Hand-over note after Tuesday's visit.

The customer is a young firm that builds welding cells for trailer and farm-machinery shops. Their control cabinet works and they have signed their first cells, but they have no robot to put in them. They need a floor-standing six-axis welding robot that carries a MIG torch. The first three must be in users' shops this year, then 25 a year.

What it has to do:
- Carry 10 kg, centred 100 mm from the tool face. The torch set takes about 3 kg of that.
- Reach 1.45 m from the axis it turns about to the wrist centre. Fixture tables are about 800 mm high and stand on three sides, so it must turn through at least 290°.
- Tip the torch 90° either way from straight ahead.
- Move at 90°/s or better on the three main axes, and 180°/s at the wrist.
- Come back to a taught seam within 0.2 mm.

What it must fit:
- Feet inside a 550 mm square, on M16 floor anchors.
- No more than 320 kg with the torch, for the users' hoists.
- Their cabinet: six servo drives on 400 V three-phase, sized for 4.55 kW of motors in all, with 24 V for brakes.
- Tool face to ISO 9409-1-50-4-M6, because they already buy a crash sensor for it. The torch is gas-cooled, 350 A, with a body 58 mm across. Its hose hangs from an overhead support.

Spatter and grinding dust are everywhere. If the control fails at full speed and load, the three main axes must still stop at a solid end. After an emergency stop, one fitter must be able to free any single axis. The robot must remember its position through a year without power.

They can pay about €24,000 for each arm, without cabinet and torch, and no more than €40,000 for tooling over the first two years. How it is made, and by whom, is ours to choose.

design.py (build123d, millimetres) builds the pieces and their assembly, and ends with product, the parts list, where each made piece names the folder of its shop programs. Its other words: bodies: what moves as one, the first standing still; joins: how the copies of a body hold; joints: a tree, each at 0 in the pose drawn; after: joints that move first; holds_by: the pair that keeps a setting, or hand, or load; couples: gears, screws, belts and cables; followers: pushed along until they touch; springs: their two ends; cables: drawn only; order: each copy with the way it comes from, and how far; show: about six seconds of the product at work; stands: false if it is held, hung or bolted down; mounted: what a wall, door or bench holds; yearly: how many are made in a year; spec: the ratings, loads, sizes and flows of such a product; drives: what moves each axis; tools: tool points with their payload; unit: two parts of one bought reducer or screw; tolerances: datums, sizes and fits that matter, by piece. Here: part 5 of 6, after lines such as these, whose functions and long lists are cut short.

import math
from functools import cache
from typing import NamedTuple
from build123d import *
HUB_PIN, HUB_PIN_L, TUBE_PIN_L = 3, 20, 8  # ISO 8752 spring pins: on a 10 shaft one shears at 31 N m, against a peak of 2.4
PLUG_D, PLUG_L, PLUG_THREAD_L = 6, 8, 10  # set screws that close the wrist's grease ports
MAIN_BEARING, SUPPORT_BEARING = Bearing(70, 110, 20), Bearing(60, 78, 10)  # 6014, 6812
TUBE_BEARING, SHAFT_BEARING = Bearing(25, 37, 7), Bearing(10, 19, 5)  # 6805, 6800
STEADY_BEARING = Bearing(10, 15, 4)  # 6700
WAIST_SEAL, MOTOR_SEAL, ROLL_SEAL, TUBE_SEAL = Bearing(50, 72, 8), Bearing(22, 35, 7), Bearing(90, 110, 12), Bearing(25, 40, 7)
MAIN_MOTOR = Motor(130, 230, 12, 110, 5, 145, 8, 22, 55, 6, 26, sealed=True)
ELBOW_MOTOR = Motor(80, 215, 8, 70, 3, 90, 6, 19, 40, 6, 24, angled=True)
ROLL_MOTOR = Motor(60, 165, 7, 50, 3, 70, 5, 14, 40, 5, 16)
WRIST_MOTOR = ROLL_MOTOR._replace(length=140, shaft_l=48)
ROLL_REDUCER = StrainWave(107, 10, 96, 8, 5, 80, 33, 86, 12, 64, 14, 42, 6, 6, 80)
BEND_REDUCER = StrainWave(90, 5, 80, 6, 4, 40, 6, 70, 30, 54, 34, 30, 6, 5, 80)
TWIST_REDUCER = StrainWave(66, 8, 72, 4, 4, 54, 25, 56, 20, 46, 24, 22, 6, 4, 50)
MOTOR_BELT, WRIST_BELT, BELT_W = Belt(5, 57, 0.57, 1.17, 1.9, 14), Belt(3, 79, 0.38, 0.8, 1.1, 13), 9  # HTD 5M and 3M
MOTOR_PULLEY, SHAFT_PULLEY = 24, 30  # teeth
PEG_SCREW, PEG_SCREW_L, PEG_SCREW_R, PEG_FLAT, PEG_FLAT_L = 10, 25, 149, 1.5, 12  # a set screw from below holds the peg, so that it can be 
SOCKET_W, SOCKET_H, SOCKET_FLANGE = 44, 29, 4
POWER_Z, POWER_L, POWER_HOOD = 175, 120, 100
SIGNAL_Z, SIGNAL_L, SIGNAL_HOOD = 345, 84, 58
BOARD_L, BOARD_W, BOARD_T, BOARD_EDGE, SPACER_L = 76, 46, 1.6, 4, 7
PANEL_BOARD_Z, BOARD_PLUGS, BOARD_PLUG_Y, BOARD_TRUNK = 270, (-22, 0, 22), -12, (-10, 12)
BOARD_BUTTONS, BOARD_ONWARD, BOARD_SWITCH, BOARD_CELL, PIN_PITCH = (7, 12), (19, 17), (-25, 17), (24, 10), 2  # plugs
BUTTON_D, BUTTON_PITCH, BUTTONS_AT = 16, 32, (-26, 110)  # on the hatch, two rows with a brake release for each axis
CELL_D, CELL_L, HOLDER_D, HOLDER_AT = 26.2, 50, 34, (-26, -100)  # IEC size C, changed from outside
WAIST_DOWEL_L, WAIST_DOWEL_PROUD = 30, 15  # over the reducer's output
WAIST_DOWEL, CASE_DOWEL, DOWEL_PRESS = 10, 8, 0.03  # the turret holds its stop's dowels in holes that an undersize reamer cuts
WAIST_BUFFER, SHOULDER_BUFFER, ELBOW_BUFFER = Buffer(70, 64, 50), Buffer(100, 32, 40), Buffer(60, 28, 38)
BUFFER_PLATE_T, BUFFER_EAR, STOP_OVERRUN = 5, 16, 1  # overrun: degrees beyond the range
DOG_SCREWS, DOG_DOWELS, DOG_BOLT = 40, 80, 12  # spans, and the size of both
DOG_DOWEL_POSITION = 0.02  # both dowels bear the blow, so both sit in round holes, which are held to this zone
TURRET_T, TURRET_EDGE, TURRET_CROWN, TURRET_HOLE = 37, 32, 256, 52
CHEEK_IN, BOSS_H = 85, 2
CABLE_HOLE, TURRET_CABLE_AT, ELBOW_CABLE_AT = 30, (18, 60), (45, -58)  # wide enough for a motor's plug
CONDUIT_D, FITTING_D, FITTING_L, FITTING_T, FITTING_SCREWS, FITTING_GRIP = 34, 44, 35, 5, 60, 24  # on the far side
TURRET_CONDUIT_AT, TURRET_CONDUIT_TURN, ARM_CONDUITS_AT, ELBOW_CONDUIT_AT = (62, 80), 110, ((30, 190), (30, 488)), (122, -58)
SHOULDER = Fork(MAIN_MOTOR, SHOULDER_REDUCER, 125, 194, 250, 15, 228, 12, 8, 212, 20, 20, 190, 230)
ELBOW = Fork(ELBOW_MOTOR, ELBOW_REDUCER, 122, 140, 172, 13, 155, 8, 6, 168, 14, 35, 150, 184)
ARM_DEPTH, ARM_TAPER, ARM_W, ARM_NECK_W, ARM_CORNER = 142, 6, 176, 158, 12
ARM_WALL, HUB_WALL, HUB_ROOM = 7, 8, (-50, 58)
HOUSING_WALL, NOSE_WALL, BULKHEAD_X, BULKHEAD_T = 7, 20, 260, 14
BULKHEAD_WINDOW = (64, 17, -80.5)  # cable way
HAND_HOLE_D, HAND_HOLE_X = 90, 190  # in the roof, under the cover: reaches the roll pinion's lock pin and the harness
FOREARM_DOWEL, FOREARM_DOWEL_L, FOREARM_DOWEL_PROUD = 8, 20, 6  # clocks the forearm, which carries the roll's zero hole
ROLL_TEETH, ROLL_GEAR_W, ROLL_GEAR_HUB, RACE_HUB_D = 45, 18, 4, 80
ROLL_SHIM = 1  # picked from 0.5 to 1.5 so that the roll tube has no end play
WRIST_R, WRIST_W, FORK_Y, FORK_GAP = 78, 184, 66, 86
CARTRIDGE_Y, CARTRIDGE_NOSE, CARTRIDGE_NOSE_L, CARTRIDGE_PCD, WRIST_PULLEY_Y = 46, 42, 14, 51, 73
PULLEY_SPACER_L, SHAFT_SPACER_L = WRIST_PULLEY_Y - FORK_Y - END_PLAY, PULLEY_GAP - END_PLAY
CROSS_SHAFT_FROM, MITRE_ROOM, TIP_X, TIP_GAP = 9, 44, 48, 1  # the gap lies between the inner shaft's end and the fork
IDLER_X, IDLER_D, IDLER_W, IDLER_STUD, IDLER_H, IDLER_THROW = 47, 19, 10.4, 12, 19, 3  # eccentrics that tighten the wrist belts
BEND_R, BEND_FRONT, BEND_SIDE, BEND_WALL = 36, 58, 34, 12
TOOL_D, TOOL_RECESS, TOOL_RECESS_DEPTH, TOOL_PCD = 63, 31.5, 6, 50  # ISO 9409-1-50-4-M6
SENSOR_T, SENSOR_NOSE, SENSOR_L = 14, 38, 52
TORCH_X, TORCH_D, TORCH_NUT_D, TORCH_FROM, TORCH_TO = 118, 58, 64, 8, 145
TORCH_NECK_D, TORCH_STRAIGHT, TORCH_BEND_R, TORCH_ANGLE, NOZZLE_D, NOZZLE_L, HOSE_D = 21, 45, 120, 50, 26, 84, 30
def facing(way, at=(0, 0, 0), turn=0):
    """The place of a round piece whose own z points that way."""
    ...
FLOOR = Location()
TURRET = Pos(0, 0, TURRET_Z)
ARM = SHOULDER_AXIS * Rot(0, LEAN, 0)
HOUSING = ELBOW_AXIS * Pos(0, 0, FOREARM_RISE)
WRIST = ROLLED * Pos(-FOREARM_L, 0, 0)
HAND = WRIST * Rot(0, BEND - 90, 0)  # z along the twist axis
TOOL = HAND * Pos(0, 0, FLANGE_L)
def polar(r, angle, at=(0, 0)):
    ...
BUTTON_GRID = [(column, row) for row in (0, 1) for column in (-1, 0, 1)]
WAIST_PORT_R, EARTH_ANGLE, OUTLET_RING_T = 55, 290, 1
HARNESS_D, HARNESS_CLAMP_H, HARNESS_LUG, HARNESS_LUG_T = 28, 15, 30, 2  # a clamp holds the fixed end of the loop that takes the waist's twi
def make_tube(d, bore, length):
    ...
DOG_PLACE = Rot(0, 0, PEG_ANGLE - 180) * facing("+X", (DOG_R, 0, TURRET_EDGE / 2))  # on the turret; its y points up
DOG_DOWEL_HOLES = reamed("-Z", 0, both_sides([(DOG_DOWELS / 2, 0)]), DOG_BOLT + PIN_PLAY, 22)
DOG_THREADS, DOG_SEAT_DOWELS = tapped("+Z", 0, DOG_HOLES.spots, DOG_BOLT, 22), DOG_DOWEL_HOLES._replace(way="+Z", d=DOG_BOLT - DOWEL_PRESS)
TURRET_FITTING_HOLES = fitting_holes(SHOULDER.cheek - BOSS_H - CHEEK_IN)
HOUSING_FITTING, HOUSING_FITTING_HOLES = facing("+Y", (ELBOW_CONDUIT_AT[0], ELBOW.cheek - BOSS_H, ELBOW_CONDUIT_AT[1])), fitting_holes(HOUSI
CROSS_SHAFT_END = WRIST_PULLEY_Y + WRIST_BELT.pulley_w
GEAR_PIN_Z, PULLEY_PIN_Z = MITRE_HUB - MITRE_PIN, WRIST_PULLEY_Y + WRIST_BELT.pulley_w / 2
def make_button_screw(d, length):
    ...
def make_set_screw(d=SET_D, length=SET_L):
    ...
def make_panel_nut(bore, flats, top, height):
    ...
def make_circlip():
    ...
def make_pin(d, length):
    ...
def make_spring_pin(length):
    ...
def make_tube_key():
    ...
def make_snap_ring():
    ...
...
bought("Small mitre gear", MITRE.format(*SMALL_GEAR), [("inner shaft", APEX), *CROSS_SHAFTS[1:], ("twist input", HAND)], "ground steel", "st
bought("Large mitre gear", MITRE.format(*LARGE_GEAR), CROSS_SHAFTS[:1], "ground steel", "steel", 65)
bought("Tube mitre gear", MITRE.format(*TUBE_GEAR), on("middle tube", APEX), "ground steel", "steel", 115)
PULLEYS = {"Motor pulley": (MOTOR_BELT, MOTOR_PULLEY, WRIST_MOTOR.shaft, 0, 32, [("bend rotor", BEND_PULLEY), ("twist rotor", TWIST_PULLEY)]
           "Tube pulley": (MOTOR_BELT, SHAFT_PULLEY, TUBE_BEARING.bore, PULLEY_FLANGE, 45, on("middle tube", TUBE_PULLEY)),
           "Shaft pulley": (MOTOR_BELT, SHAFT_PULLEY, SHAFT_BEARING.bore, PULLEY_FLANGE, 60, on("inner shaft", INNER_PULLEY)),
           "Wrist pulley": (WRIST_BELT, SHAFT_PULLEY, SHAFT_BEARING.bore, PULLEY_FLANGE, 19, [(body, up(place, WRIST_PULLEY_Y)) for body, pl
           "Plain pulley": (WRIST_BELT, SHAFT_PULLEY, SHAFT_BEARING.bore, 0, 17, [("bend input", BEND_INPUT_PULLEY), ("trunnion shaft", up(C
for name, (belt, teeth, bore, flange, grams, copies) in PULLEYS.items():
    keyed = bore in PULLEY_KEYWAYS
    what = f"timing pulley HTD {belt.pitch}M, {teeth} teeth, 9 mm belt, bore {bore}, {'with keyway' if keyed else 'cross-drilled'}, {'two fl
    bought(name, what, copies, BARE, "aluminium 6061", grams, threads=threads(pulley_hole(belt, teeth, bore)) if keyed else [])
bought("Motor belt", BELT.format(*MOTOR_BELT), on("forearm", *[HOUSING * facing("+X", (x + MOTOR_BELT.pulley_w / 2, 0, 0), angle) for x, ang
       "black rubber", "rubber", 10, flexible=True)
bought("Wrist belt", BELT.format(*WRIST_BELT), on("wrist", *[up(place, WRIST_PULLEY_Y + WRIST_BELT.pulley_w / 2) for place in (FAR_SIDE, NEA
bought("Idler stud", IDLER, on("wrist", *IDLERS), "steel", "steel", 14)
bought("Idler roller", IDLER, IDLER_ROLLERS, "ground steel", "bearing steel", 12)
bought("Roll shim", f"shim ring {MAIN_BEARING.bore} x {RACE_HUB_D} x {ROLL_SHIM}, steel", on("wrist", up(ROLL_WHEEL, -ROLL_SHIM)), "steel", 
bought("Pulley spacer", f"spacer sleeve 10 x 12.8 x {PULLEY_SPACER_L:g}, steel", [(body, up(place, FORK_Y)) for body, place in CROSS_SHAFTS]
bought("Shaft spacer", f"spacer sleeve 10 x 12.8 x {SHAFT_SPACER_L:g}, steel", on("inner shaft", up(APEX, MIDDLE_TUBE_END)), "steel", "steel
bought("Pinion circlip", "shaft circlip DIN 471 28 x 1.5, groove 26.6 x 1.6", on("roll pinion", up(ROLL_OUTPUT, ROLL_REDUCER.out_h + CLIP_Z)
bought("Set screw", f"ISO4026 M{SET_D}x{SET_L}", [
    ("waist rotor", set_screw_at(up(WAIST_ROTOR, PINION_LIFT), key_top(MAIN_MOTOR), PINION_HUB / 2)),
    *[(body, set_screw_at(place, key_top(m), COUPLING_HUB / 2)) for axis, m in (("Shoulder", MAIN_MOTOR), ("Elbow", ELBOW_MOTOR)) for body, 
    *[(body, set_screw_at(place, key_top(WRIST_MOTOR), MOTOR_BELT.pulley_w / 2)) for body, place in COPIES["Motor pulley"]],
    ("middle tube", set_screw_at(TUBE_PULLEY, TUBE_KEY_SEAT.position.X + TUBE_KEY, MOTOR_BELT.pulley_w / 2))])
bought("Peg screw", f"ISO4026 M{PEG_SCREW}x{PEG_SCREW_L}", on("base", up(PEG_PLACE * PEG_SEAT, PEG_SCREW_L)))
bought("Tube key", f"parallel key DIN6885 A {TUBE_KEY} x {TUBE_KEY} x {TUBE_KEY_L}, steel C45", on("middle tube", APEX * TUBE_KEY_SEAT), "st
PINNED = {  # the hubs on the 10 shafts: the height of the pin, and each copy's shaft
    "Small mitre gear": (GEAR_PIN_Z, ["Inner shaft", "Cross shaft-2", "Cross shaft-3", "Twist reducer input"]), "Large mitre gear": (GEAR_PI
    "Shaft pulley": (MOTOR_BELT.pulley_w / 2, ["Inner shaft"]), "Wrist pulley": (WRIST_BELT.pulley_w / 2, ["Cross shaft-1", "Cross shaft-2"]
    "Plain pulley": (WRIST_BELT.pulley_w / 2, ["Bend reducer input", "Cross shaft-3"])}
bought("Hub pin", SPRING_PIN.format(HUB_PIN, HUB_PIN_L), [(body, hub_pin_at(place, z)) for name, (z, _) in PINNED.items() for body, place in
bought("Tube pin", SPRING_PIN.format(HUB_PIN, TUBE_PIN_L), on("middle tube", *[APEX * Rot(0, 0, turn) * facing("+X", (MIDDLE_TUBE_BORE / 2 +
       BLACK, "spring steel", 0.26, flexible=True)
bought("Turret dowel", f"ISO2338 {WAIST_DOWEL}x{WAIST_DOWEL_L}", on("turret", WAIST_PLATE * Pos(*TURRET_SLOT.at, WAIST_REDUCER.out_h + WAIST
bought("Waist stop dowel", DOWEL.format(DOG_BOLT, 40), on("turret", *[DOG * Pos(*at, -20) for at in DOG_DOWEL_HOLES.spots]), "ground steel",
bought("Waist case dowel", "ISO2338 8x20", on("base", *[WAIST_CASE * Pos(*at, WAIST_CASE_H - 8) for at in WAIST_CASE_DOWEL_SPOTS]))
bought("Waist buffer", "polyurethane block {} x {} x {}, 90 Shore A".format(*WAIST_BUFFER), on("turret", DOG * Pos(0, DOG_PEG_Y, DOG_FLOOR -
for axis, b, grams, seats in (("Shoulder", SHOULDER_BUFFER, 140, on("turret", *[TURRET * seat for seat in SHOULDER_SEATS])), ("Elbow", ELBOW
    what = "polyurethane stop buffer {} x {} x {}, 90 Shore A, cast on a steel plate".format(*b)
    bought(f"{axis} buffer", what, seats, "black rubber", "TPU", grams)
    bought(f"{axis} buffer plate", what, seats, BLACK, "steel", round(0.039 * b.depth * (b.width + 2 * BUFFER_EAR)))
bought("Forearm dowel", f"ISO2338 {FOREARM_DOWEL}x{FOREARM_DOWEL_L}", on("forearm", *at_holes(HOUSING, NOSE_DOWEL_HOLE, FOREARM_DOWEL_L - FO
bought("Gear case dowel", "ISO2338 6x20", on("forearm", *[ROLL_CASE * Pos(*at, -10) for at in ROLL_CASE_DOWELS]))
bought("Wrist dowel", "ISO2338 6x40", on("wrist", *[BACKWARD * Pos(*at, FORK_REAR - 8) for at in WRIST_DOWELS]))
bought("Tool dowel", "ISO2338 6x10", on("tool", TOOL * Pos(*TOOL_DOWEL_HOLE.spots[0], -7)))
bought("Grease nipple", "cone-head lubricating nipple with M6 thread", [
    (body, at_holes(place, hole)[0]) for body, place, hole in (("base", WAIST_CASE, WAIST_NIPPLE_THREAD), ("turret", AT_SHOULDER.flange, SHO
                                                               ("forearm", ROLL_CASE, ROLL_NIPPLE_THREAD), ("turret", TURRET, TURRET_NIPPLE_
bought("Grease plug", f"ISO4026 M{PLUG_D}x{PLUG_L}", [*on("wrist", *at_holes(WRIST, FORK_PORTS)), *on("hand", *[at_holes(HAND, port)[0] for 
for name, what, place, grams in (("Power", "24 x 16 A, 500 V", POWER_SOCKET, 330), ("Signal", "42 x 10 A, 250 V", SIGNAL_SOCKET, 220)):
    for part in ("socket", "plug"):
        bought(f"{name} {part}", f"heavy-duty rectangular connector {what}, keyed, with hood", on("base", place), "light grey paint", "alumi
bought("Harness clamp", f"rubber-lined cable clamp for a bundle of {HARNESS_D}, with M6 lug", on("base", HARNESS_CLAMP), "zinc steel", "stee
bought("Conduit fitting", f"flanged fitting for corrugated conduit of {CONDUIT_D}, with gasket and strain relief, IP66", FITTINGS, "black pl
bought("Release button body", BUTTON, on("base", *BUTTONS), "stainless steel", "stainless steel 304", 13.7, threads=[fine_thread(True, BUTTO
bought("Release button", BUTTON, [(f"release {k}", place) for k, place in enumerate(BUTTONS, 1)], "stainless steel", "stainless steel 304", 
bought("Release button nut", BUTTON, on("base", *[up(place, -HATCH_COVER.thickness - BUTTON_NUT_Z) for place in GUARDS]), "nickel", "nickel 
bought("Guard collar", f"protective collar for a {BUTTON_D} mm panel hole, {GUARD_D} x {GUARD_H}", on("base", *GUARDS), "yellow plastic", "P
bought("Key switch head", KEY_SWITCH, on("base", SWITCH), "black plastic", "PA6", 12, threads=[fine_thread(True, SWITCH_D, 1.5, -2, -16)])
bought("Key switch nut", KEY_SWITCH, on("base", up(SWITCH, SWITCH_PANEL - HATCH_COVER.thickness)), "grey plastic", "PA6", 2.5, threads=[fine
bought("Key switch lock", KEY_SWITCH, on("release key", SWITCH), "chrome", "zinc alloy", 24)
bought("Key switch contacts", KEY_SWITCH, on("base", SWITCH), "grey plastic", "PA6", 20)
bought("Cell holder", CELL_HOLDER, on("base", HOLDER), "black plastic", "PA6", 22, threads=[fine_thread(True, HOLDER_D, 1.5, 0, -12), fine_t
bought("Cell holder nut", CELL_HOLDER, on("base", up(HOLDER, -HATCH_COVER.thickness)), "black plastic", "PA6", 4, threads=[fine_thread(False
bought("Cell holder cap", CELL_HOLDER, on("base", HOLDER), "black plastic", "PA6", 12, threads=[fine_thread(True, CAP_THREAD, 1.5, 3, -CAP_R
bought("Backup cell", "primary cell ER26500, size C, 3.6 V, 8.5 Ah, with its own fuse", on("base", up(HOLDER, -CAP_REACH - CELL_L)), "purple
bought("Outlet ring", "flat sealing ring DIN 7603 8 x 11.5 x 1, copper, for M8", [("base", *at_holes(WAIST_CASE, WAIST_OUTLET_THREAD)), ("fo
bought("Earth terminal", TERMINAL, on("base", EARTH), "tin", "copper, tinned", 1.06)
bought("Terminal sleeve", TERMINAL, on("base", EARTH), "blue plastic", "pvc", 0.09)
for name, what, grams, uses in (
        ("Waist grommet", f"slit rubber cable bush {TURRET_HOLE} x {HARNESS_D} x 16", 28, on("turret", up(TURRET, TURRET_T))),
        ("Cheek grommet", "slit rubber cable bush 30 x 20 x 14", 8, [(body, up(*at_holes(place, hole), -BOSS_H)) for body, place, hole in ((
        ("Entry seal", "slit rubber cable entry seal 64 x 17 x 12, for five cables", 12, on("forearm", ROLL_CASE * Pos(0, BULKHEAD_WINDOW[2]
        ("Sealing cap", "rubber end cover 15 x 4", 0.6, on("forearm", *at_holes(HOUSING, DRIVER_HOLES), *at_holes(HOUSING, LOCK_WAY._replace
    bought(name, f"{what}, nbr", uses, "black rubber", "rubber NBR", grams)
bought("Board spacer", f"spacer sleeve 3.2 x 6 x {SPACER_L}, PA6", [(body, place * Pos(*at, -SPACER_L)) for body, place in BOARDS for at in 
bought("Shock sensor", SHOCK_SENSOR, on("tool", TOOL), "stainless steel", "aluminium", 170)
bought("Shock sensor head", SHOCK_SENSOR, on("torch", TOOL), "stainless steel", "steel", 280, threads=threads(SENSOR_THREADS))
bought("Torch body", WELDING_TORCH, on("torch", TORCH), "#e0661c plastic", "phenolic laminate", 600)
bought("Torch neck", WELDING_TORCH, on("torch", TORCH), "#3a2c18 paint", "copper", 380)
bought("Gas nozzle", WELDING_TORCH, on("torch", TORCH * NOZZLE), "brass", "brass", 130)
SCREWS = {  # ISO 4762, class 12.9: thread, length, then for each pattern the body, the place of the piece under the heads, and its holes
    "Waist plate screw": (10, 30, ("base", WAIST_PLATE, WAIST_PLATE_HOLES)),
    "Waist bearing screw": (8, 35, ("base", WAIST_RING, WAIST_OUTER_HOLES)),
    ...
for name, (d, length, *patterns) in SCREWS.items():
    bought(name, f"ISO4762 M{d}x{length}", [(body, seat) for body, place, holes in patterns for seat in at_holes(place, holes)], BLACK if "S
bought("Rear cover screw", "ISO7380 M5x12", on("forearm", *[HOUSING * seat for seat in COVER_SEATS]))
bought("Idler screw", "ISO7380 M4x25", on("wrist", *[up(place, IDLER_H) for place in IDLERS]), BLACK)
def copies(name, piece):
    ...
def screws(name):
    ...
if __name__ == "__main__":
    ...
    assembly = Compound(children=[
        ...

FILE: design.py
        *copies("Shoulder reducer input", make_cycloid_input(SHOULDER)),  # Shoulder reducer input
        *copies("Elbow reducer case", make_cycloid_case(ELBOW)),  # Elbow reducer case
        *copies("Elbow reducer output", make_cycloid_carrier(ELBOW, ELBOW_CARRIER_HOLES)),  # Elbow reducer output
        *copies("Elbow reducer input", make_cycloid_input(ELBOW)),  # Elbow reducer input
        *copies("Roll reducer case", make_wave_case(ROLL_REDUCER)),  # Roll reducer case
        *copies("Roll reducer output", make_wave_output(ROLL_REDUCER)),  # Roll reducer output
        *copies("Roll reducer input", make_wave_input(ROLL_REDUCER, -ROLL_REDUCER.back - 1)),  # Roll reducer input
        *copies("Bend reducer case", make_wave_case(BEND_REDUCER)),  # Bend reducer case
        *copies("Bend reducer output", make_wave_output(BEND_REDUCER)),  # Bend reducer output
        *copies("Bend reducer input", make_wave_input(BEND_REDUCER, FORK_Y - CROSS_SHAFT_END, FORK_Y - PULLEY_PIN_Z)),  # Bend reducer input
        *copies("Twist reducer case", make_wave_case(TWIST_REDUCER)),  # Twist reducer case
        *copies("Twist reducer output", make_wave_output(TWIST_REDUCER)),  # Twist reducer output
        *copies("Twist reducer input", make_wave_input(TWIST_REDUCER, CROSS_SHAFT_FROM - BEND_FRONT, GEAR_PIN_Z - BEND_FRONT)),  # Twist reducer input
        *copies("Waist bearing outer ring", make_waist_ring(True)),  # Waist bearing outer ring
        *copies("Waist bearing inner ring", make_waist_ring(False)),  # Waist bearing inner ring
        *copies("Main bearing outer ring", make_bearing_ring(MAIN_BEARING, True)),  # Main bearing outer ring
        *copies("Main bearing inner ring", make_bearing_ring(MAIN_BEARING, False)),  # Main bearing inner ring
        *copies("Support bearing outer ring", make_bearing_ring(SUPPORT_BEARING, True)),  # Support bearing outer ring
        *copies("Support bearing inner ring", make_bearing_ring(SUPPORT_BEARING, False)),  # Support bearing inner ring
        *copies("Tube bearing outer ring", make_bearing_ring(TUBE_BEARING, True)),  # Tube bearing outer ring
        *copies("Tube bearing inner ring", make_bearing_ring(TUBE_BEARING, False)),  # Tube bearing inner ring
        *copies("Shaft bearing outer ring", make_bearing_ring(SHAFT_BEARING, True)),  # Shaft bearing outer ring
        *copies("Shaft bearing inner ring", make_bearing_ring(SHAFT_BEARING, False)),  # Shaft bearing inner ring
        *copies("Steady bearing outer ring", make_bearing_ring(STEADY_BEARING, True)),  # Steady bearing outer ring
        *copies("Steady bearing inner ring", make_bearing_ring(STEADY_BEARING, False)),  # Steady bearing inner ring
        *copies("Waist seal", make_seal(WAIST_SEAL)),  # Waist seal
        *copies("Roll seal", make_seal(ROLL_SEAL)),  # Roll seal
        *copies("Tube seal", make_seal(TUBE_SEAL)),  # Tube seal
        *copies("Waist V-ring", make_v_ring()),  # Waist V-ring
        *copies("Waist O-ring", make_o_ring()),  # Waist O-ring
        *copies("Steady bush", make_steady_bush()),  # Steady bush
        *copies("Steady snap ring", make_snap_ring()),  # Steady snap ring
        *copies("Small mitre gear", make_mitre(*SMALL_GEAR)),  # Small mitre gear
        *copies("Large mitre gear", make_mitre(*LARGE_GEAR)),  # Large mitre gear
        *copies("Tube mitre gear", make_mitre(*TUBE_GEAR)),  # Tube mitre gear
        *copies("Motor pulley", make_pulley(*PULLEYS["Motor pulley"][:4])),  # Motor pulley
        *copies("Tube pulley", make_pulley(*PULLEYS["Tube pulley"][:4])),  # Tube pulley
        *copies("Shaft pulley", make_pulley(*PULLEYS["Shaft pulley"][:4])),  # Shaft pulley
        *copies("Wrist pulley", make_pulley(*PULLEYS["Wrist pulley"][:4])),  # Wrist pulley
        *copies("Plain pulley", make_pulley(*PULLEYS["Plain pulley"][:4])),  # Plain pulley
        *copies("Motor belt", make_belt(MOTOR_BELT, SHAFT_PULLEY, MOTOR_PULLEY)),  # Motor belt
        *copies("Wrist belt", make_belt(WRIST_BELT, SHAFT_PULLEY, SHAFT_PULLEY)),  # Wrist belt
        *copies("Idler stud", make_idler_stud()),  # Idler stud
        *copies("Idler roller", make_tube(IDLER_D, IDLER_STUD + 0.1, IDLER_W)),  # Idler roller
        *copies("Roll shim", make_tube(RACE_HUB_D, MAIN_BEARING.bore + 0.1, ROLL_SHIM)),  # Roll shim
        *copies("Pulley spacer", make_tube(12.8, SHAFT_BEARING.bore + 0.1, PULLEY_SPACER_L)),  # Pulley spacer
        *copies("Shaft spacer", make_tube(12.8, SHAFT_BEARING.bore + 0.1, SHAFT_SPACER_L)),  # Shaft spacer
        *copies("Pinion circlip", make_circlip()),  # Pinion circlip
        *copies("Set screw", make_set_screw()),  # Set screw
        *copies("Peg screw", make_set_screw(PEG_SCREW, PEG_SCREW_L)),  # Peg screw
        *copies("Tube key", make_tube_key()),  # Tube key
        *copies("Hub pin", make_spring_pin(HUB_PIN_L)),  # Hub pin
        *copies("Tube pin", make_spring_pin(TUBE_PIN_L)),  # Tube pin
        *copies("Turret dowel", make_pin(WAIST_DOWEL, WAIST_DOWEL_L)),  # Turret dowel
        *copies("Waist stop dowel", make_pin(DOG_BOLT, 40)),  # Waist stop dowel
        *copies("Waist case dowel", make_pin(CASE_DOWEL, 20)),  # Waist case dowel
        *copies("Waist buffer", make_buffer(WAIST_BUFFER)),  # Waist buffer
        *copies("Shoulder buffer", make_buffer(SHOULDER_BUFFER, BUFFER_PLATE_T)),  # Shoulder buffer
        *copies("Shoulder buffer plate", make_buffer_plate(SHOULDER_BUFFER)),  # Shoulder buffer plate
        *copies("Elbow buffer", make_buffer(ELBOW_BUFFER, BUFFER_PLATE_T)),  # Elbow buffer
        *copies("Elbow buffer plate", make_buffer_plate(ELBOW_BUFFER)),  # Elbow buffer plate
        *copies("Forearm dowel", make_pin(FOREARM_DOWEL, FOREARM_DOWEL_L)),  # Forearm dowel
        *copies("Gear case dowel", make_pin(6, 20)),  # Gear case dowel
        *copies("Wrist dowel", make_pin(6, 40)),  # Wrist dowel
        *copies("Tool dowel", make_pin(6, 10)),  # Tool dowel
        *copies("Grease nipple", make_nipple()),  # Grease nipple
        *copies("Grease plug", make_set_screw(PLUG_D, PLUG_L)),  # Grease plug
        *copies("Power socket", make_socket(POWER_L)),  # Power socket
        *copies("Power plug", make_hood(POWER_L, POWER_HOOD, facing("-Y", (0, 2 - POWER_L / 2, SOCKET_H + POWER_HOOD - 24)))),  # Power plug
        *copies("Signal socket", make_socket(SIGNAL_L)),  # Signal socket
        *copies("Signal plug", make_hood(SIGNAL_L, SIGNAL_HOOD, Pos(0, 0, SOCKET_H + SIGNAL_HOOD))),  # Signal plug
        *copies("Harness clamp", make_harness_clamp()),  # Harness clamp
        *copies("Conduit fitting", make_conduit_fitting()),  # Conduit fitting
        *copies("Release button body", make_button_body()),  # Release button body
        *copies("Release button", make_button()),  # Release button
        *copies("Release button nut", make_panel_nut(BUTTON_D + 0.08, BUTTON_NUT, BUTTON_NUT_Z, 3)),  # Release button nut
        *copies("Guard collar", make_button_guard()),  # Guard collar
        *copies("Key switch head", make_switch_head()),  # Key switch head
        *copies("Key switch nut", make_switch_nut()),  # Key switch nut
        *copies("Key switch lock", make_switch_lock()),  # Key switch lock
        *copies("Key switch contacts", make_switch_contacts()),  # Key switch contacts
        *copies("Cell holder", make_cell_holder()),  # Cell holder
        *copies("Cell holder nut", make_panel_nut(HOLDER_D, 41, 0, 6)),  # Cell holder nut

        *copies("Cell holder cap", make_holder_cap()),  # Cell holder cap
        *copies("Backup cell", make_cell()),  # Backup cell
        *copies("Outlet ring", make_tube(11.5, 8.2, OUTLET_RING_T)),  # Outlet ring
        *copies("Earth terminal", make_terminal_terminal()),  # Earth terminal
        *copies("Terminal sleeve", make_terminal_sleeve()),  # Terminal sleeve
        *copies("Waist grommet", make_grommet(TURRET_HOLE, HARNESS_D, 16)),  # Waist grommet
        *copies("Cheek grommet", make_grommet(CABLE_HOLE, 20, 14)),  # Cheek grommet
        *copies("Entry seal", make_entry_seal()),  # Entry seal
        *copies("Sealing cap", make_sealing_cap()),  # Sealing cap
        *copies("Board spacer", make_tube(6, 3.2, SPACER_L)),  # Board spacer
        *copies("Shock sensor", make_shock_sensor()),  # Shock sensor
        *copies("Shock sensor head", make_sensor_head()),  # Shock sensor head
        *copies("Torch body", make_torch_body()),  # Torch body
        *copies("Torch neck", make_torch_neck()),  # Torch neck
        *copies("Gas nozzle", make_nozzle()),  # Gas nozzle
        *screws("Waist plate screw"),  # Waist plate screw
        *screws("Waist bearing screw"),  # Waist bearing screw
        *screws("Waist reducer screw"),  # Waist reducer screw
        *screws("Waist gear screw"),  # Waist gear screw
        *screws("Waist case screw"),  # Waist case screw
        *screws("Harness clamp screw"),  # Harness clamp screw
        *screws("Waist motor screw"),  # Waist motor screw
        *screws("Turret screw"),  # Turret screw
        *screws("Waist output screw"),  # Waist output screw
        *screws("Waist stop screw"),  # Waist stop screw
        *screws("Buffer screw"),  # Buffer screw
        *screws("Fitting screw"),  # Fitting screw
        *screws("Connector plate screw"),  # Connector plate screw
        *screws("Service cover screw"),  # Service cover screw
        *screws("Earth screw"),  # Earth screw
        *screws("Grease outlet screw"),  # Grease outlet screw
        *screws("Socket screw"),  # Socket screw
        *screws("Panel board screw"),  # Panel board screw
        *screws("Shoulder reducer screw"),  # Shoulder reducer screw
        *screws("Shoulder flange screw"),  # Shoulder flange screw
        *screws("Shoulder output screw"),  # Shoulder output screw
        *screws("Shoulder adapter screw"),  # Shoulder adapter screw
        *screws("Shoulder motor screw"),  # Shoulder motor screw
        *screws("Elbow reducer screw"),  # Elbow reducer screw
        *screws("Elbow flange screw"),  # Elbow flange screw
        *screws("Elbow output screw"),  # Elbow output screw
        *screws("Elbow adapter screw"),  # Elbow adapter screw
        *screws("Elbow motor screw"),  # Elbow motor screw
        *screws("Forearm screw"),  # Forearm screw
        *screws("Roll gear screw"),  # Roll gear screw
        *screws("Roll pinion screw"),  # Roll pinion screw
        *screws("Roll reducer screw"),  # Roll reducer screw
        *screws("Roll case screw"),  # Roll case screw
        *screws("Pillar screw"),  # Pillar screw
        *screws("Roll motor screw"),  # Roll motor screw
        *screws("Wrist motor screw"),  # Wrist motor screw
        *screws("Slide screw"),  # Slide screw
        *screws("Rear board screw"),  # Rear board screw
        *screws("Neck screw"),  # Neck screw
        *screws("Retainer screw"),  # Retainer screw
        *screws("Fork screw"),  # Fork screw
        *screws("Cartridge screw"),  # Cartridge screw
        *screws("Bend reducer screw"),  # Bend reducer screw
        *screws("Bend output screw"),  # Bend output screw
        *screws("Twist reducer screw"),  # Twist reducer screw
        *screws("Wrist cover screw"),  # Wrist cover screw
        *screws("Tool flange screw"),  # Tool flange screw
        *screws("Sensor screw"),  # Sensor screw
        *screws("Bracket screw"),  # Bracket screw
        *screws("Clamp screw"),  # Clamp screw
        *copies("Rear cover screw", make_button_screw(5, 12)),  # Rear cover screw
        *copies("Idler screw", make_button_screw(4, 25)),  # Idler screw
    ])


# ================================================================ the product
def names(*given):
    """Copies by name; a piece's name stands for all of its copies."""
    return [copy for name in given for copy in ([f"{name}-{k + 1}" for k in range(len(COPIES[name]))] if name in COPIES else [name])]


def copy_of(name):
    piece, _, number = name.rpartition("-")
    return COPIES[piece][int(number) - 1]


def pointing(place, way=(0, 0, 1)):
    return list((place * Pos(*way)).position - place.position)


def hinge(name, holder, moves, place, travel=None, pose=0):
    joint = {"name": name, "type": "hinge", "on": holder, "moves": moves, "at": list(place.position), "axis": pointing(place)}
    return joint | ({"range": [end - pose for end in travel]} if travel else {})


def positioned(holes, zone, place=FLOOR):
    return {"features": [{"at": list((place * Pos(p)).position), "d": holes.d, "position": zone} for p in holes.points(holes.depth / 2)]}


def spinner(body, holder, place):
    return hinge(body, holder, body, place)


def put(*given, way=1, travel=None):
    """One step: the copies come along the first one's own z, or against it, or from a way given in its own frame."""
    every = names(*given)
    piece = every[0].rpartition("-")[0]
    return {"put": every, "from": pointing(copy_of(every[0])[1], way if isinstance(way, tuple) else (0, 0, way)), "travel": travel or (SCREWS[piece][1] + 15 if piece in SCREWS else 60)}


def put_sideways(name, lift, way):
    """Screws in two rows, with something behind their heads: each row is brought in from its own side, and then run home."""
    every = names(name)
    reach = {copy: copy_of(copy)[1].position.dot(Vector(way)) for copy in every}
    out, middle = pointing(copy_of(every[0])[1], (0, 0, lift)), sum(reach.values()) / len(every)
    return [{"put": [copy for copy in every if hand * (reach[copy] - middle) > 0], "path": [out, list(Vector(way) * hand * 120)]} for hand in (1, -1)]


def group(name, steps, like, way, travel):
    """Steps that are done on the bench, and the step that brings the result in."""
    return [{"group": name, "steps": steps}, put(like, way=way, travel=travel) | {"put": [f"@{name}"]}]


def motor(size, k=1):
    return [f"{size} motor {part}-{k}" for part in ("stator", "rotor", "brake", "encoder", "seal") if f"{size} motor {part}" in PIECES]


def reducer(axis):
    return [f"{axis} reducer {part}-1" for part in ("case", "output", "input")]


def bearing(size, k=1):
    return [f"{size} bearing {part} ring-{k}" for part in ("outer", "inner")]


def some(name, first, last):
    return [f"{name}-{k}" for k in range(first, last + 1)]


def fixed(name, way, travel=60):
    """A gear, pulley or hub, and then its cross pin, or the set screw over its key."""
    body, place = copy_of(name)
    holder = min(names("Set screw", "Hub pin"), key=lambda s: (copy_of(s)[0] != body, ((place.inverse() * copy_of(s)[1]).position - Vector(0, 0, 15)).length))
    return [put(name, way=way, travel=travel), put(holder, travel=40 if holder in names("Hub pin") else 25)]


def fork_steps(axis, size, k, through_bolts):
    """The flange's rim screws are tightened last, once the far bearing has set the axis."""
    m = 2 if size == "Main" else 1
    return [*group(f"{axis} reducer", [put(*reducer(axis)), *fixed(f"{axis} coupling hub-2", -1), put(f"Coupling spider-{k}", way=-1)], f"{axis} reducer case", 1, 260), put(f"{axis} reducer screw"),
            put(f"{axis} flange"), put(f"{axis} output screw", travel=through_bolts), put(*bearing("Main", k), travel=90), put(f"{axis} adapter", travel=100), put(f"{axis} adapter screw"), put(f"{axis} flange screw"), put(f"Cheek grommet-{k}"),
            *group(f"{axis} motor", [put(*motor(size, m)), *fixed(f"{axis} coupling hub-1", 1)], motor(size, m)[0], -1, 120), put(f"{axis} motor screw", travel=250), put(f"Grease nipple-{k + 1}")]


def buffer_steps(axis, k, screws_before):
    first = screws_before + 2 * k - 1
    return [put(f"{axis} buffer-{k}", f"{axis} buffer plate-{k}"), put(*some("Buffer screw", first, first + 1), travel=45)]


def cartridge_steps(k, gear, pulley):
    """The shaft is pressed into the outer bearing while an anvil still reaches its ring; a sleeve then presses the inner bearing on by both rings."""
    inner, outer = bearing("Shaft", 2 + 2 * k), bearing("Shaft", 3 + 2 * k)
    return [*group(f"cartridge {k}", [put(f"Cartridge-{k}"), put(*outer), put(f"Cross shaft-{k}", way=-1, travel=90), put(*inner, way=-1), *fixed(gear, -1), put(f"Pulley spacer-{k}"), *fixed(pulley, 1)], f"Cartridge-{k}", 1, 90),
            put(*some("Cartridge screw", 6 * k - 5, 6 * k))]


def wrist_motor_steps(k):
    """The plain pulley slides into its slack belt, and the slide is drawn outward and clamped."""
    steps = [put(f"Motor slide-{k}"), put(*motor("Wrist", k), way=-1), put(*some("Wrist motor screw", 4 * k - 3, 4 * k), travel=170), *fixed(f"Motor pulley-{k}", -1)]
    return [*group(f"wrist motor {k}", steps, f"Wrist motor stator-{k}", -1, 70), put(*some("Slide screw", 2 * k - 1, 2 * k), travel=170)]


def wound(*belts):
    """A belt is hooked over its flanged pulley, and slides on to the plain one."""
    return [{"put": [belt], "in_place": "wound"} for belt in names(*belts)]


# The pedestal stands on an open stand, through which the waist's gear case and motor are fitted from below.
ORDER = [
    put("Pedestal"), put("Peg"), put("Peg screw", travel=560),
    *group("waist plate", [put("Waist plate"), put(*bearing("Waist")), put("Waist bearing screw"),
                           *group("waist reducer", [put(*reducer("Waist")), put("Waist case dowel", way=-1), put("Turret dowel")], "Waist reducer case", -1, 110), put("Waist reducer screw"),
                           put("Waist gear", way=-1), put("Waist gear screw"), put("Waist seal")], "Waist plate", 1, 160), put("Waist plate screw"),
    *group("waist gear case", [put("Waist gear case"), put("Waist O-ring", travel=30), put("Cable tube"), put("Grease nipple-1"), put("Harness clamp", way=-1), put("Harness clamp screw"),
                               put("Outlet ring-1"), put("Grease outlet screw-1"), put("Earth terminal", "Terminal sleeve"), put("Earth screw")], "Waist gear case", -1, 650), put("Waist case screw", travel=560),
    *group("waist motor", [put(*motor("Main")), *fixed("Waist pinion-1", 1)], "Main motor stator-1", -1, 520), put("Waist motor screw", travel=480), put("Waist shim"),
    *group("turret", [put("Turret"), put("Waist V-ring", way=-1), put("Waist stop dowel")], "Turret", 1, 80), put("Turret screw", travel=320), put("Waist output screw", travel=320),
    put("Waist grommet"), put("Grease nipple-5"), *buffer_steps("Shoulder", 1, 0), *buffer_steps("Shoulder", 2, 0),
    *group("waist stop", [put("Waist stop"), put("Waist buffer", way=-1)], "Waist stop", 1, 60), put("Waist stop screw", travel=130),
    put("Upper arm", travel=300), *fork_steps("Shoulder", "Main", 1, 60),
    *group("elbow housing", [put("Elbow housing"), *buffer_steps("Elbow", 1, 4), *buffer_steps("Elbow", 2, 4)], "Elbow housing", 1, 250), *fork_steps("Elbow", "Elbow", 2, 260), put("Conduit fitting"), put("Fitting screw"),
    put("Forearm dowel"), put("Forearm"), put("Forearm screw", travel=400), put(*names("Sealing cap")[:-1]), put("Entry seal"), put(*bearing("Main", 4)), put(*bearing("Main", 3), way=-1), put("Roll seal", way=-1),
    *group("wrist", [  # built on its three shafts at the bench, where the fork's screws are in the open
        put("Roll tube"), put("Roll journal-1", way=-1), put("Roll journal-2", way=-1),
        *group("wrist neck", [put("Wrist neck"), put("Seal track")], "Wrist neck", -1, 60), put("Neck screw", travel=60), put("Wrist dowel", way=-1),
        *group("middle tube", [put("Middle tube"), put(*bearing("Tube"), way=-1), put("Bearing retainer", way=-1), put("Tube mitre gear", way=-1), put("Tube pin-1", travel=25), put("Tube pin-2", travel=25),
                               put("Wrist plate", travel=920), put("Retainer screw", travel=60)], "Middle tube", -1, 950),
        *group("inner shaft", [put("Inner shaft"), put("Steady snap ring-1", way=-1, travel=520), put(*bearing("Steady"), travel=500), put("Steady snap ring-2", travel=500), put("Steady bush", travel=500),
                               put(*bearing("Shaft", 2), way=-1, travel=80), *fixed("Small mitre gear-1", -1, 80), put(*bearing("Shaft", 1), way=-1)], "Inner shaft", -1, 1020),
        put(*bearing("Shaft", 3)), put("Wrist fork", way=(-1, 0, 0), travel=90), put("Fork screw"), put(*some("Grease plug", 1, 2))], "Roll tube", -1, 950),
    put("Roll shim", travel=90), put("Roll gear", travel=90), put("Roll gear screw"), put(*bearing("Tube", 2), travel=70),
    {"group": "bend housing", "steps": [put("Bend housing"), put("Grease plug-3"), put("Grease plug-4")]},  # goes in midway between the cheeks, and then over to the near one
    {"put": ["@bend housing"], "path": [pointing(HAND, (0, (CARTRIDGE_Y - BEND_SIDE) / 2, 0)), pointing(HAND, (0, 0, 140))]}, *cartridge_steps(1, "Large mitre gear-1", "Wrist pulley-1"),
    *group("bend reducer", [put(*reducer("Bend")), *fixed("Plain pulley-1", 1)], "Bend reducer case", -1, 70),
    put("Bend reducer screw"), put("Bend output screw", travel=120), *cartridge_steps(2, "Small mitre gear-2", "Wrist pulley-2"), *cartridge_steps(3, "Small mitre gear-3", "Plain pulley-2"), put(*bearing("Support")),
    *group("twist reducer", [put(*reducer("Twist")), *fixed("Small mitre gear-4", -1)], "Twist reducer case", 1, 90), put("Twist reducer screw"),
    *wound("Wrist belt"), *[step for k in (1, 2) for step in (put(f"Idler stud-{k}", f"Idler roller-{k}"), put(f"Idler screw-{k}"))],
    *[step for k in (1, 2) for step in (put(f"Wrist cover-{k}"), put(*some("Wrist cover screw", 4 * k - 3, 4 * k)), put(f"Wrist cap-{k}"))],
    put("Gear case dowel"),
    *group("roll gear case", [put("Roll gear case"), put(*reducer("Roll"), way=-1), put("Roll adapter"), put("Roll reducer screw"), put("Roll pinion"), put("Roll pinion screw"),
                              put("Pinion spring", way=(0, 1, 0)), put("Pinion ring"), put("Pinion circlip"),  # the lock pin goes in here
                              put("Tube seal", way=-1), put("Grease nipple-4"), put("Outlet ring-2"), put("Grease outlet screw-2")], "Roll gear case", 1, 100),
    put("Roll case screw"),  # the lock pin is drawn, and its way capped, through the hand hole
    {"put": names("Sealing cap")[-1:], "path": [pointing(HOUSING, (HAND_HOLE_X + BULKHEAD_T - BULKHEAD_X, 0, 0)), pointing(HOUSING, (0, 0, 80))]},
    put("Tube key", travel=20), *fixed("Tube pulley-1", 1), put("Shaft spacer"), *fixed("Shaft pulley-1", 1), *wound("Motor belt"), put("Pillar"), put("Heat bridge"),
    *group("motor plate", [put("Motor plate"), put(*some("Board spacer", 5, 8)), put("Brake board-2"), put("Rear board screw")], "Motor plate", 1, 90),
    put("Pillar screw", travel=200), put(*motor("Roll"), way=-1), put("Roll motor screw", travel=190), *wrist_motor_steps(1), *wrist_motor_steps(2),
    put("Rear cover", way=(1, 0, 0), travel=560), put(*some("Rear cover screw", 1, 3)), put(*some("Rear cover screw", 4, 6)),
    *group("connector plate", [put("Connector plate"), put("Power socket", "Power plug"), put("Signal socket", "Signal plug"), *put_sideways("Socket screw", 12, (0, 1, 0)), put(*some("Board spacer", 1, 4)), put("Brake board-1"), put("Panel board screw")], "Connector plate", 1, 60),
    put("Connector plate screw"),
    *group("service cover", [put("Service cover"), put("Guard collar"), *[put(*pair) for pair in zip(names("Release button body"), names("Release button"))], put("Release button nut", way=-1),
                             put("Key switch head", "Key switch lock"), put("Key switch nut", way=-1), put("Key switch contacts", way=-1), put("Cell holder", travel=80), put("Cell holder nut", way=-1, travel=80)], "Service cover", 1, 90),
    put("Service cover screw"), put("Backup cell", travel=70), put("Cell holder cap"),
    put("Tool flange"), put("Tool flange screw"), put("Tool dowel"), put("Shock sensor", "Shock sensor head"), put("Sensor screw", travel=80), put("Torch bracket", travel=80), put("Bracket screw"),
    put("Torch body", "Torch neck", "Gas nozzle", travel=100), put("Clamp screw")]

SEATS = {"Main": [("Upper arm", "Shoulder adapter"), ("Upper arm", "Elbow adapter"), ("Forearm", "Roll journal-1"), ("Elbow housing", "Roll journal-2")],
         "Support": [("Wrist fork", "Cartridge-3")], "Tube": [("Wrist plate", "Middle tube"), ("Roll gear", "Middle tube")], "Steady": [("Steady bush", "Inner shaft")],
         "Shaft": [("Wrist fork", "Inner shaft"), *[("Middle tube", "Inner shaft")] * 2, *[(f"Cartridge-{k}", f"Cross shaft-{k}") for k in (1, 1, 2, 2, 3, 3)]]}
HUBS_ON_SHAFTS = [pair for name, (_, shafts) in PINNED.items() for pair in zip(names(name), shafts)]
PRESSED = [*[(ring_name, seat) for size, seats in SEATS.items() for k, pair in enumerate(seats) for ring_name, seat in zip(bearing(size, k + 1), pair)],
           ("Waist seal", "Waist gear"), ("Waist V-ring", "Turret"), ("Steady bush", "Middle tube"), ("Roll seal", "Forearm"), ("Tube seal", "Roll gear case"),
           ("Turret dowel", "Waist reducer output"), ("Waist stop dowel", "Turret"), ("Waist case dowel", "Waist reducer case"), ("Gear case dowel", "Elbow housing"), ("Wrist dowel", "Wrist neck"), ("Tool dowel", "Tool flange"),
           *[(pin, seat) for pin, pair in zip(names("Hub pin"), HUBS_ON_SHAFTS) for seat in pair], ("Tube pin", "Tube mitre gear"), ("Tube pin", "Middle tube"), ("Tube key", "Middle tube"),
           ("Forearm dowel", "Elbow housing"), ("Wrist cap-1", "Wrist cover-1"), ("Wrist cap-2", "Wrist cover-2"),
           ("Waist grommet", "Turret"), ("Cheek grommet-1", "Turret"), ("Cheek grommet-2", "Elbow housing"), ("Entry seal", "Elbow housing"), ("Sealing cap", "Elbow housing")]
BONDED = (bearing("Support")[0], bearing("Shaft")[0])  # with a compound that a puller parts
JOINS = [*[[copy, names(seat)[0], "glue" if copy in BONDED else "press"] for given, seat in PRESSED for copy in names(given)],
         *[[journal, "Roll tube-1", "weld"] for journal in names("Roll journal")],  # MAG butt welds, backed by the spigots
         ["Cable tube-1", "Waist gear case-1", "glue"], ["Seal track-1", "Wrist neck-1", "glue"], ["Waist buffer-1", "Waist stop-1", "glue"],
         *[[f"{axis} buffer-{k}", f"{axis} buffer plate-{k}", "glue"] for axis in ("Shoulder", "Elbow") for k in (1, 2)],  # bonded by their maker
         ["Torch body-1", "Torch bracket-1", "clamp"]]


def cable(d, finish, *stations):
    """Each station: the body that holds it, a frame, and in that frame a point and a direction."""
    return {"d": d, "finish": finish, "through": [[body, list((frame * Pos(*at)).position), pointing(frame, Vector(way).normalized())] for body, frame, at, way in stations]}


def into_plug(body, place, m, brake):
    return body, place * plug_mouth(m, brake), (0, 0, 0), (0, 0, -1)


def from_power(k):
    return [("base", POWER_SOCKET, (-8 if k % 2 else 8, 40 - 14 * k, -18), (0, 0, -1))]


def from_signal(k):
    return [("base", SIGNAL_SOCKET, (0, 22 - 22 * k, -18), (0, 0, -1))]


def at_board(body, board, x, y, way=1):
    return [(body, board, (x, y, BOARD_T), (0, 0, way))]


def bundled(stations, r, angle):
    """One lead of a bundle: it keeps its place in the bundle's section round every bend."""
    lead, ahead, out = [], Vector(0, 0, 1), Vector(*polar(r, angle))
    for body, frame, at, way in stations:
        onward = Vector(pointing(frame, way)).normalized()
        out -= (ahead + onward) * (out.dot(onward) / (1 + ahead.dot(onward)))
        ahead = onward
        lead.append((body, FLOOR, tuple((frame * Pos(*at)).position + out), tuple(onward)))
    return lead


def in_fitting(k, z, way):
    return *FITTINGS[k], (0, 0, z), (0, 0, way)


UP, DOWN = (0, 0, 1), (0, 0, -1)
ARCH_R, LOOP_Z, LOOP_R = 36, 150, HARNESS_CLAMP.position.X / 2
# From the clamp to the turret's bush the bundle hangs free for 0.93 m, so 165 degrees twist it by 180 a metre.
WAIST_LOOP = [("base", HARNESS_CLAMP, (0, -2 * ARCH_R, 0), UP), ("base", HARNESS_CLAMP, (0, -ARCH_R, ARCH_R), (0, 1, 0)), ("base", HARNESS_CLAMP, (0, 0, 0), DOWN),
              ("base", FLOOR, (2 * LOOP_R, 0, LOOP_Z), DOWN), ("base", FLOOR, (LOOP_R, 0, LOOP_Z - LOOP_R), (-1, 0, 0)), ("base", FLOOR, (0, 0, LOOP_Z), UP),
              ("turret", TURRET, (0, 0, TURRET_T - 16), UP), ("turret", TURRET, (0, 0, TURRET_T), UP)]
# Each conduit is a service loop, long enough to pass round the end of its joint's motor all through the range
SHOULDER_LOOP = [in_fitting(0, FITTING_L, 1), ("turret", TURRET, (90, 355, 115), (0.1, 0.8, 0.6)), ("turret", TURRET, (70, 405, 270), (-0.25, -0.3, 0.9)), ("upper arm", ARM, (40, 275, 220), (-0.25, -1, 0)), in_fitting(1, FITTING_L, -1)]
ELBOW_LOOP = [in_fitting(2, FITTING_L, 1), ("upper arm", ARM, (70, 290, 508), (0.35, 0.8, 0.45)), ("forearm", HOUSING, (115, 365, -220), (0.3, -0.1, 1)), ("forearm", HOUSING, (130, 250, -75), (-0.1, -0.9, 0.35)), in_fitting(3, FITTING_L, -1)]
(ARM_WAY_X, ARM_WAY_FROM), (_, ARM_WAY_TO), ARM_BEND = *ARM_CONDUITS_AT, 45
ARM_WAY = [("turret", TURRET, (28, 22, 74), (0.75, 0.65, 0.1)), in_fitting(0, -TURRET_FITTING_HOLES[0].depth - 5, 1), *SHOULDER_LOOP, in_fitting(1, -ARM_WALL, -1),
           *[("upper arm", ARM, (ARM_WAY_X, ARM_W / 2 - ARM_WALL - ARM_BEND, z), UP) for z in (ARM_WAY_FROM + ARM_BEND, ARM_WAY_TO - ARM_BEND)],
           in_fitting(2, -ARM_WALL, 1), *ELBOW_LOOP, in_fitting(3, -HOUSING_FITTING_HOLES[0].depth + 6, -1)]


def through_waist(k=None):
    """Eight leads lie round the thickest."""
    return bundled(WAIST_LOOP, 0 if k is None else 9.8, 185 + 360 * (k or 0) / 8)


def up_the_arm(k):
    """Six leads lie round the thinnest."""
    return [*through_waist(k), *bundled(WAIST_LOOP + ARM_WAY, 7.5 if k < 6 else 0, 150 + 60 * k)[len(WAIST_LOOP):]]

def to_shoulder_motor(brake):
    x, z = TURRET_CABLE_AT[0] + (5 if brake else -5), TURRET_CABLE_AT[1]
    return [("turret", TURRET, (x / 3 - 5 * (not brake), 36, 70), (0.25, 1, 0)), ("turret", TURRET, (x, CHEEK_IN - 4, z), (0, 1, 0)), ("turret", TURRET, (x, SHOULDER.cheek + 6, z), (0, 1, 0)),
            ("turret", FLOOR, (60, 290 if brake else 340, 725), (0.2, 0.4, 1)), into_plug("turret", SHOULDER_MOTOR, MAIN_MOTOR, brake)]


def to_elbow_motor(brake):
    x, z = ELBOW_CABLE_AT[0], ELBOW_CABLE_AT[1] + (-5 if brake else 5)
    return [("forearm", HOUSING, ((x + ELBOW_CONDUIT_AT[0]) / 2, 12, z), (-1, 0, 0)), ("forearm", HOUSING, (x, 52, z), (0, 1, 0)), ("forearm", HOUSING, (x, ELBOW.cheek + 4, z), (0, 1, 0)),
            into_plug("forearm", AT_ELBOW.rotor, ELBOW_MOTOR, brake)]


def to_rear(hole):
    y, z = list(ENTRY_CABLES)[hole], BULKHEAD_WINDOW[2]
    return [("forearm", HOUSING, (175, y, z + 12), (1, 0, -0.2)), ("forearm", HOUSING, (BULKHEAD_X - 25, y, z), (1, 0, 0)), ("forearm", HOUSING, (MOTOR_X + 20, y, z), (1, 0, 0))]


def to_hatch(plug, pins, place, depth, row=0):
    """Two wires from a plug on the board, its pins counted from its middle, to a part's tabs; they hang slack, so that the hatch can be laid aside."""
    return [cable(1.6, finish, *at_board("base", PANEL_BOARD, plug[0] + pin * PIN_PITCH, plug[1] + row * PIN_PITCH), ("base", FLOOR, (110, 90 + 2 * hand, 200), (-1, 1, 0)), ("base", place, (hand * TAB_SPAN / 2, 0, -depth - TAB_L), UP))
            for pin, hand, finish in zip(pins, (1, -1), ("red plastic", "black plastic"))]


def to_switch(hand):
    """The key switch's wires have a plug and sheaths of their own, so that nothing live lies among the buttons' wires."""
    return cable(2.6, "brown plastic", *at_board("base", PANEL_BOARD, BOARD_SWITCH[0] + hand * PIN_PITCH / 2, BOARD_SWITCH[1]), ("base", FLOOR, (115, 75, 190 + 25 * hand), (-0.5, 1, 0)),
                 ("base", SWITCH, (-15, hand * (SWITCH_BLOCK_L / 2 + 25), SWITCH_ENTRY - SWITCH_DEPTH - 10), (1, 0, 0.6)), ("base", SWITCH, (0, hand * (SWITCH_BLOCK_L / 2 - 3), SWITCH_ENTRY - SWITCH_DEPTH), (0, -hand, 0)))


# Rails, all from the control cabinet, whose two stop channels drop the drives' contactors and the brake outputs:
#   six servo drives, 400 V three-phase, by the power connector (16 A a pin) and one screened cable for each motor:
#     waist and shoulder 4 A (12 A peak), 4 x 1.5 mm2; elbow 2 A (6 A), 4 x 1 mm2; roll, bend and twist 1.2 A (3.6 A), 4 x 0.75 mm2
#   six brake outputs of 24 V 0.5 A, each with its own return, and the encoder lines, by the signal connector and a trunk of 18 x 0.25 mm2 to each brake board;
#     board 1 feeds brake, encoder and thermal switch of axes 1 to 3, board 2 those of axes 4 to 6, by one lead for each motor;
#     a 33 V suppressor across each coil lets its current die in a few milliseconds
#   24 V 4 A that stays on after a stop, by both trunks; from it a converter on each board makes the encoders' 5 V 1 A, on a ground that no brake shares
#   the same 24 V, fused at 2 A on board 1, goes through the key switch to the six buttons on the hatch: a brake lifts only while the key is on and its button is held;
#     the three for axes 4 to 6 reach board 2 by a lead of their own, 3 x 0.25 mm2;
#     the open contactors short the motors' windings, so a released axis sinks at a few degrees a second, and the arm is slung before its brakes are lifted;
#     a watch line from each board is high while the key's contact is closed or a coil has voltage, and the cabinet starts only if it is low with the outputs off
#   3.6 V from the cell in the hatch, through a resistor and a diode that bar charging, keeps the six encoders' turn counts (0.6 mA, 14000 hours);
#     the trunks carry it to board 2, and to the cabinet, which warns at 3.1 V; the cell is changed with the power on
#   earth comes by the power connector, 2.5 mm2 to a screw of its own in the pedestal, and by the fourth core to each motor and its link
#   welding current, wire and gas come by the torch hose; the shock sensor's 24 V lead runs with it to the stop circuit
# From the clamp to the elbow housing the leads run as one bundle in a spatter-proof sleeve; they are drawn singly
POWER, SIGNAL = "orange plastic", "grey plastic"
CABLES = [
    cable(3.8, "#9acd32 plastic", *from_power(6), ("base", FLOOR, (118, 85, 340), (0, 0.25, 1)), ("base", EARTH, (TERMINAL_F + TERMINAL_H, 0, TERMINAL_BARREL / 2), (-1, 0, 0))),
    cable(9, POWER, *from_power(5), ("base", FLOOR, (70, 120, 230), (-0.5, 0.5, 0.7)), into_plug("base", WAIST_MOTOR, MAIN_MOTOR, True)),
    cable(6, SIGNAL, *at_board("base", PANEL_BOARD, BOARD_PLUGS[0], BOARD_PLUG_Y), ("base", FLOOR, (70, 135, 240), (-0.7, 0.7, 0)), into_plug("base", WAIST_MOTOR, MAIN_MOTOR, False)),
    cable(9, POWER, *from_power(4), *through_waist(), *to_shoulder_motor(True)),
    cable(6, SIGNAL, *at_board("base", PANEL_BOARD, BOARD_PLUGS[1], BOARD_PLUG_Y), *through_waist(6), *to_shoulder_motor(False)),
    cable(8, POWER, *from_power(3), *up_the_arm(0), *to_elbow_motor(True)),
    cable(6, SIGNAL, *at_board("base", PANEL_BOARD, BOARD_PLUGS[2], BOARD_PLUG_Y), *up_the_arm(1), *to_elbow_motor(False)),
    cable(7, POWER, *from_power(2), *up_the_arm(2), *to_rear(0), into_plug("forearm", BEND_DRIVE, WRIST_MOTOR, True)),
    cable(7, POWER, *from_power(1), *up_the_arm(3), *to_rear(1), into_plug("forearm", ROLL_DRIVE, ROLL_MOTOR, True)),
    cable(7, POWER, *from_power(0), *up_the_arm(5), *to_rear(4), into_plug("forearm", TWIST_DRIVE, WRIST_MOTOR, True)),
    cable(8, SIGNAL, *from_signal(0), *up_the_arm(4), *to_rear(3), ("forearm", HOUSING, (MOTOR_X + 62, -10, -52), (0, 0, 1)), *at_board("forearm", REAR_BOARD, *BOARD_TRUNK, -1)),
    cable(5, SIGNAL, *at_board("base", PANEL_BOARD, *BOARD_ONWARD), *up_the_arm(7), *to_rear(2), ("forearm", HOUSING, (MOTOR_X + 62, 4, -52), (0, 0, 1)), *at_board("forearm", REAR_BOARD, *BOARD_BUTTONS, -1)),
    cable(CONDUIT_D, "black plastic", *SHOULDER_LOOP), cable(CONDUIT_D, "black plastic", *ELBOW_LOOP),
    *[wire for (column, row), place in zip(BUTTON_GRID, BUTTONS) for wire in to_hatch(BOARD_BUTTONS, (-1.5, column + 0.5), place, BUTTON_DEPTH, 0.5 - row)],
    to_switch(1), to_switch(-1), *to_hatch(BOARD_CELL, (-0.5, 0.5), HOLDER, HOLDER_DEPTH),
    cable(8, SIGNAL, *from_signal(1), ("base", FLOOR, (138, 6, 312), (0, 0, -1)), *at_board("base", PANEL_BOARD, *BOARD_TRUNK, -1)),
    *[cable(6, SIGNAL, *at_board("forearm", REAR_BOARD, x, BOARD_PLUG_Y), into_plug("forearm", place, m, False))
      for x, place, m in zip(BOARD_PLUGS, (TWIST_DRIVE, ROLL_DRIVE, BEND_DRIVE), (WRIST_MOTOR, ROLL_MOTOR, WRIST_MOTOR))],
    # The hose goes on to an overhead support and the wire feeder; its end is drawn as moving with the torch
    cable(HOSE_D, "black rubber", ("torch", TORCH, (0, 0, TORCH_FROM - 14), (0, 0, -1)), ("torch", WRIST, (-45, 0, 112), (0.62, 0, 0.78)), ("torch", WRIST, (-14, 0, 235), (-0.05, 0, 1))),
    cable(7, "black rubber", ("tool", TOOL, (TOOL_D / 2, 0, SENSOR_T / 2), (1, 0, -0.2)), ("tool", TORCH, (-HOSE_D / 2 - 4, 0, -70), (0.3, 0, -1))),
    cable(4, "black rubber", ("tool", WRIST, (-38, -14, 120), (0.2, -1, -0.2)), ("wrist", WRIST, (-20, -100, 66), (0.3, -0.4, -1)), ("wrist", WRIST, (10, -118, 5), (0.4, -0.2, -1))),  # spare sensing lead
    cable(9, "white plastic", ("wrist", WRIST, (10, -118, 5), (0.4, -0.2, -1)), ("wrist", WRIST, (20, -123, -20), (0.4, -0.2, -1)))]  # and its plug

product = {
    "name": "Six-axis welding robot",
    "yearly": 25,
    "pieces": PIECES,
    "bodies": {body: [name for name in names(*COPIES) if copy_of(name)[0] == body] for body in dict.fromkeys(body for every in COPIES.values() for body, _ in every)},
    "joins": JOINS,
    "tolerances": {"Turret": positioned(DOG_SEAT_DOWELS, DOG_DOWEL_POSITION, DOG_PLACE), "Waist stop": positioned(DOG_DOWEL_HOLES, DOG_DOWEL_POSITION)},
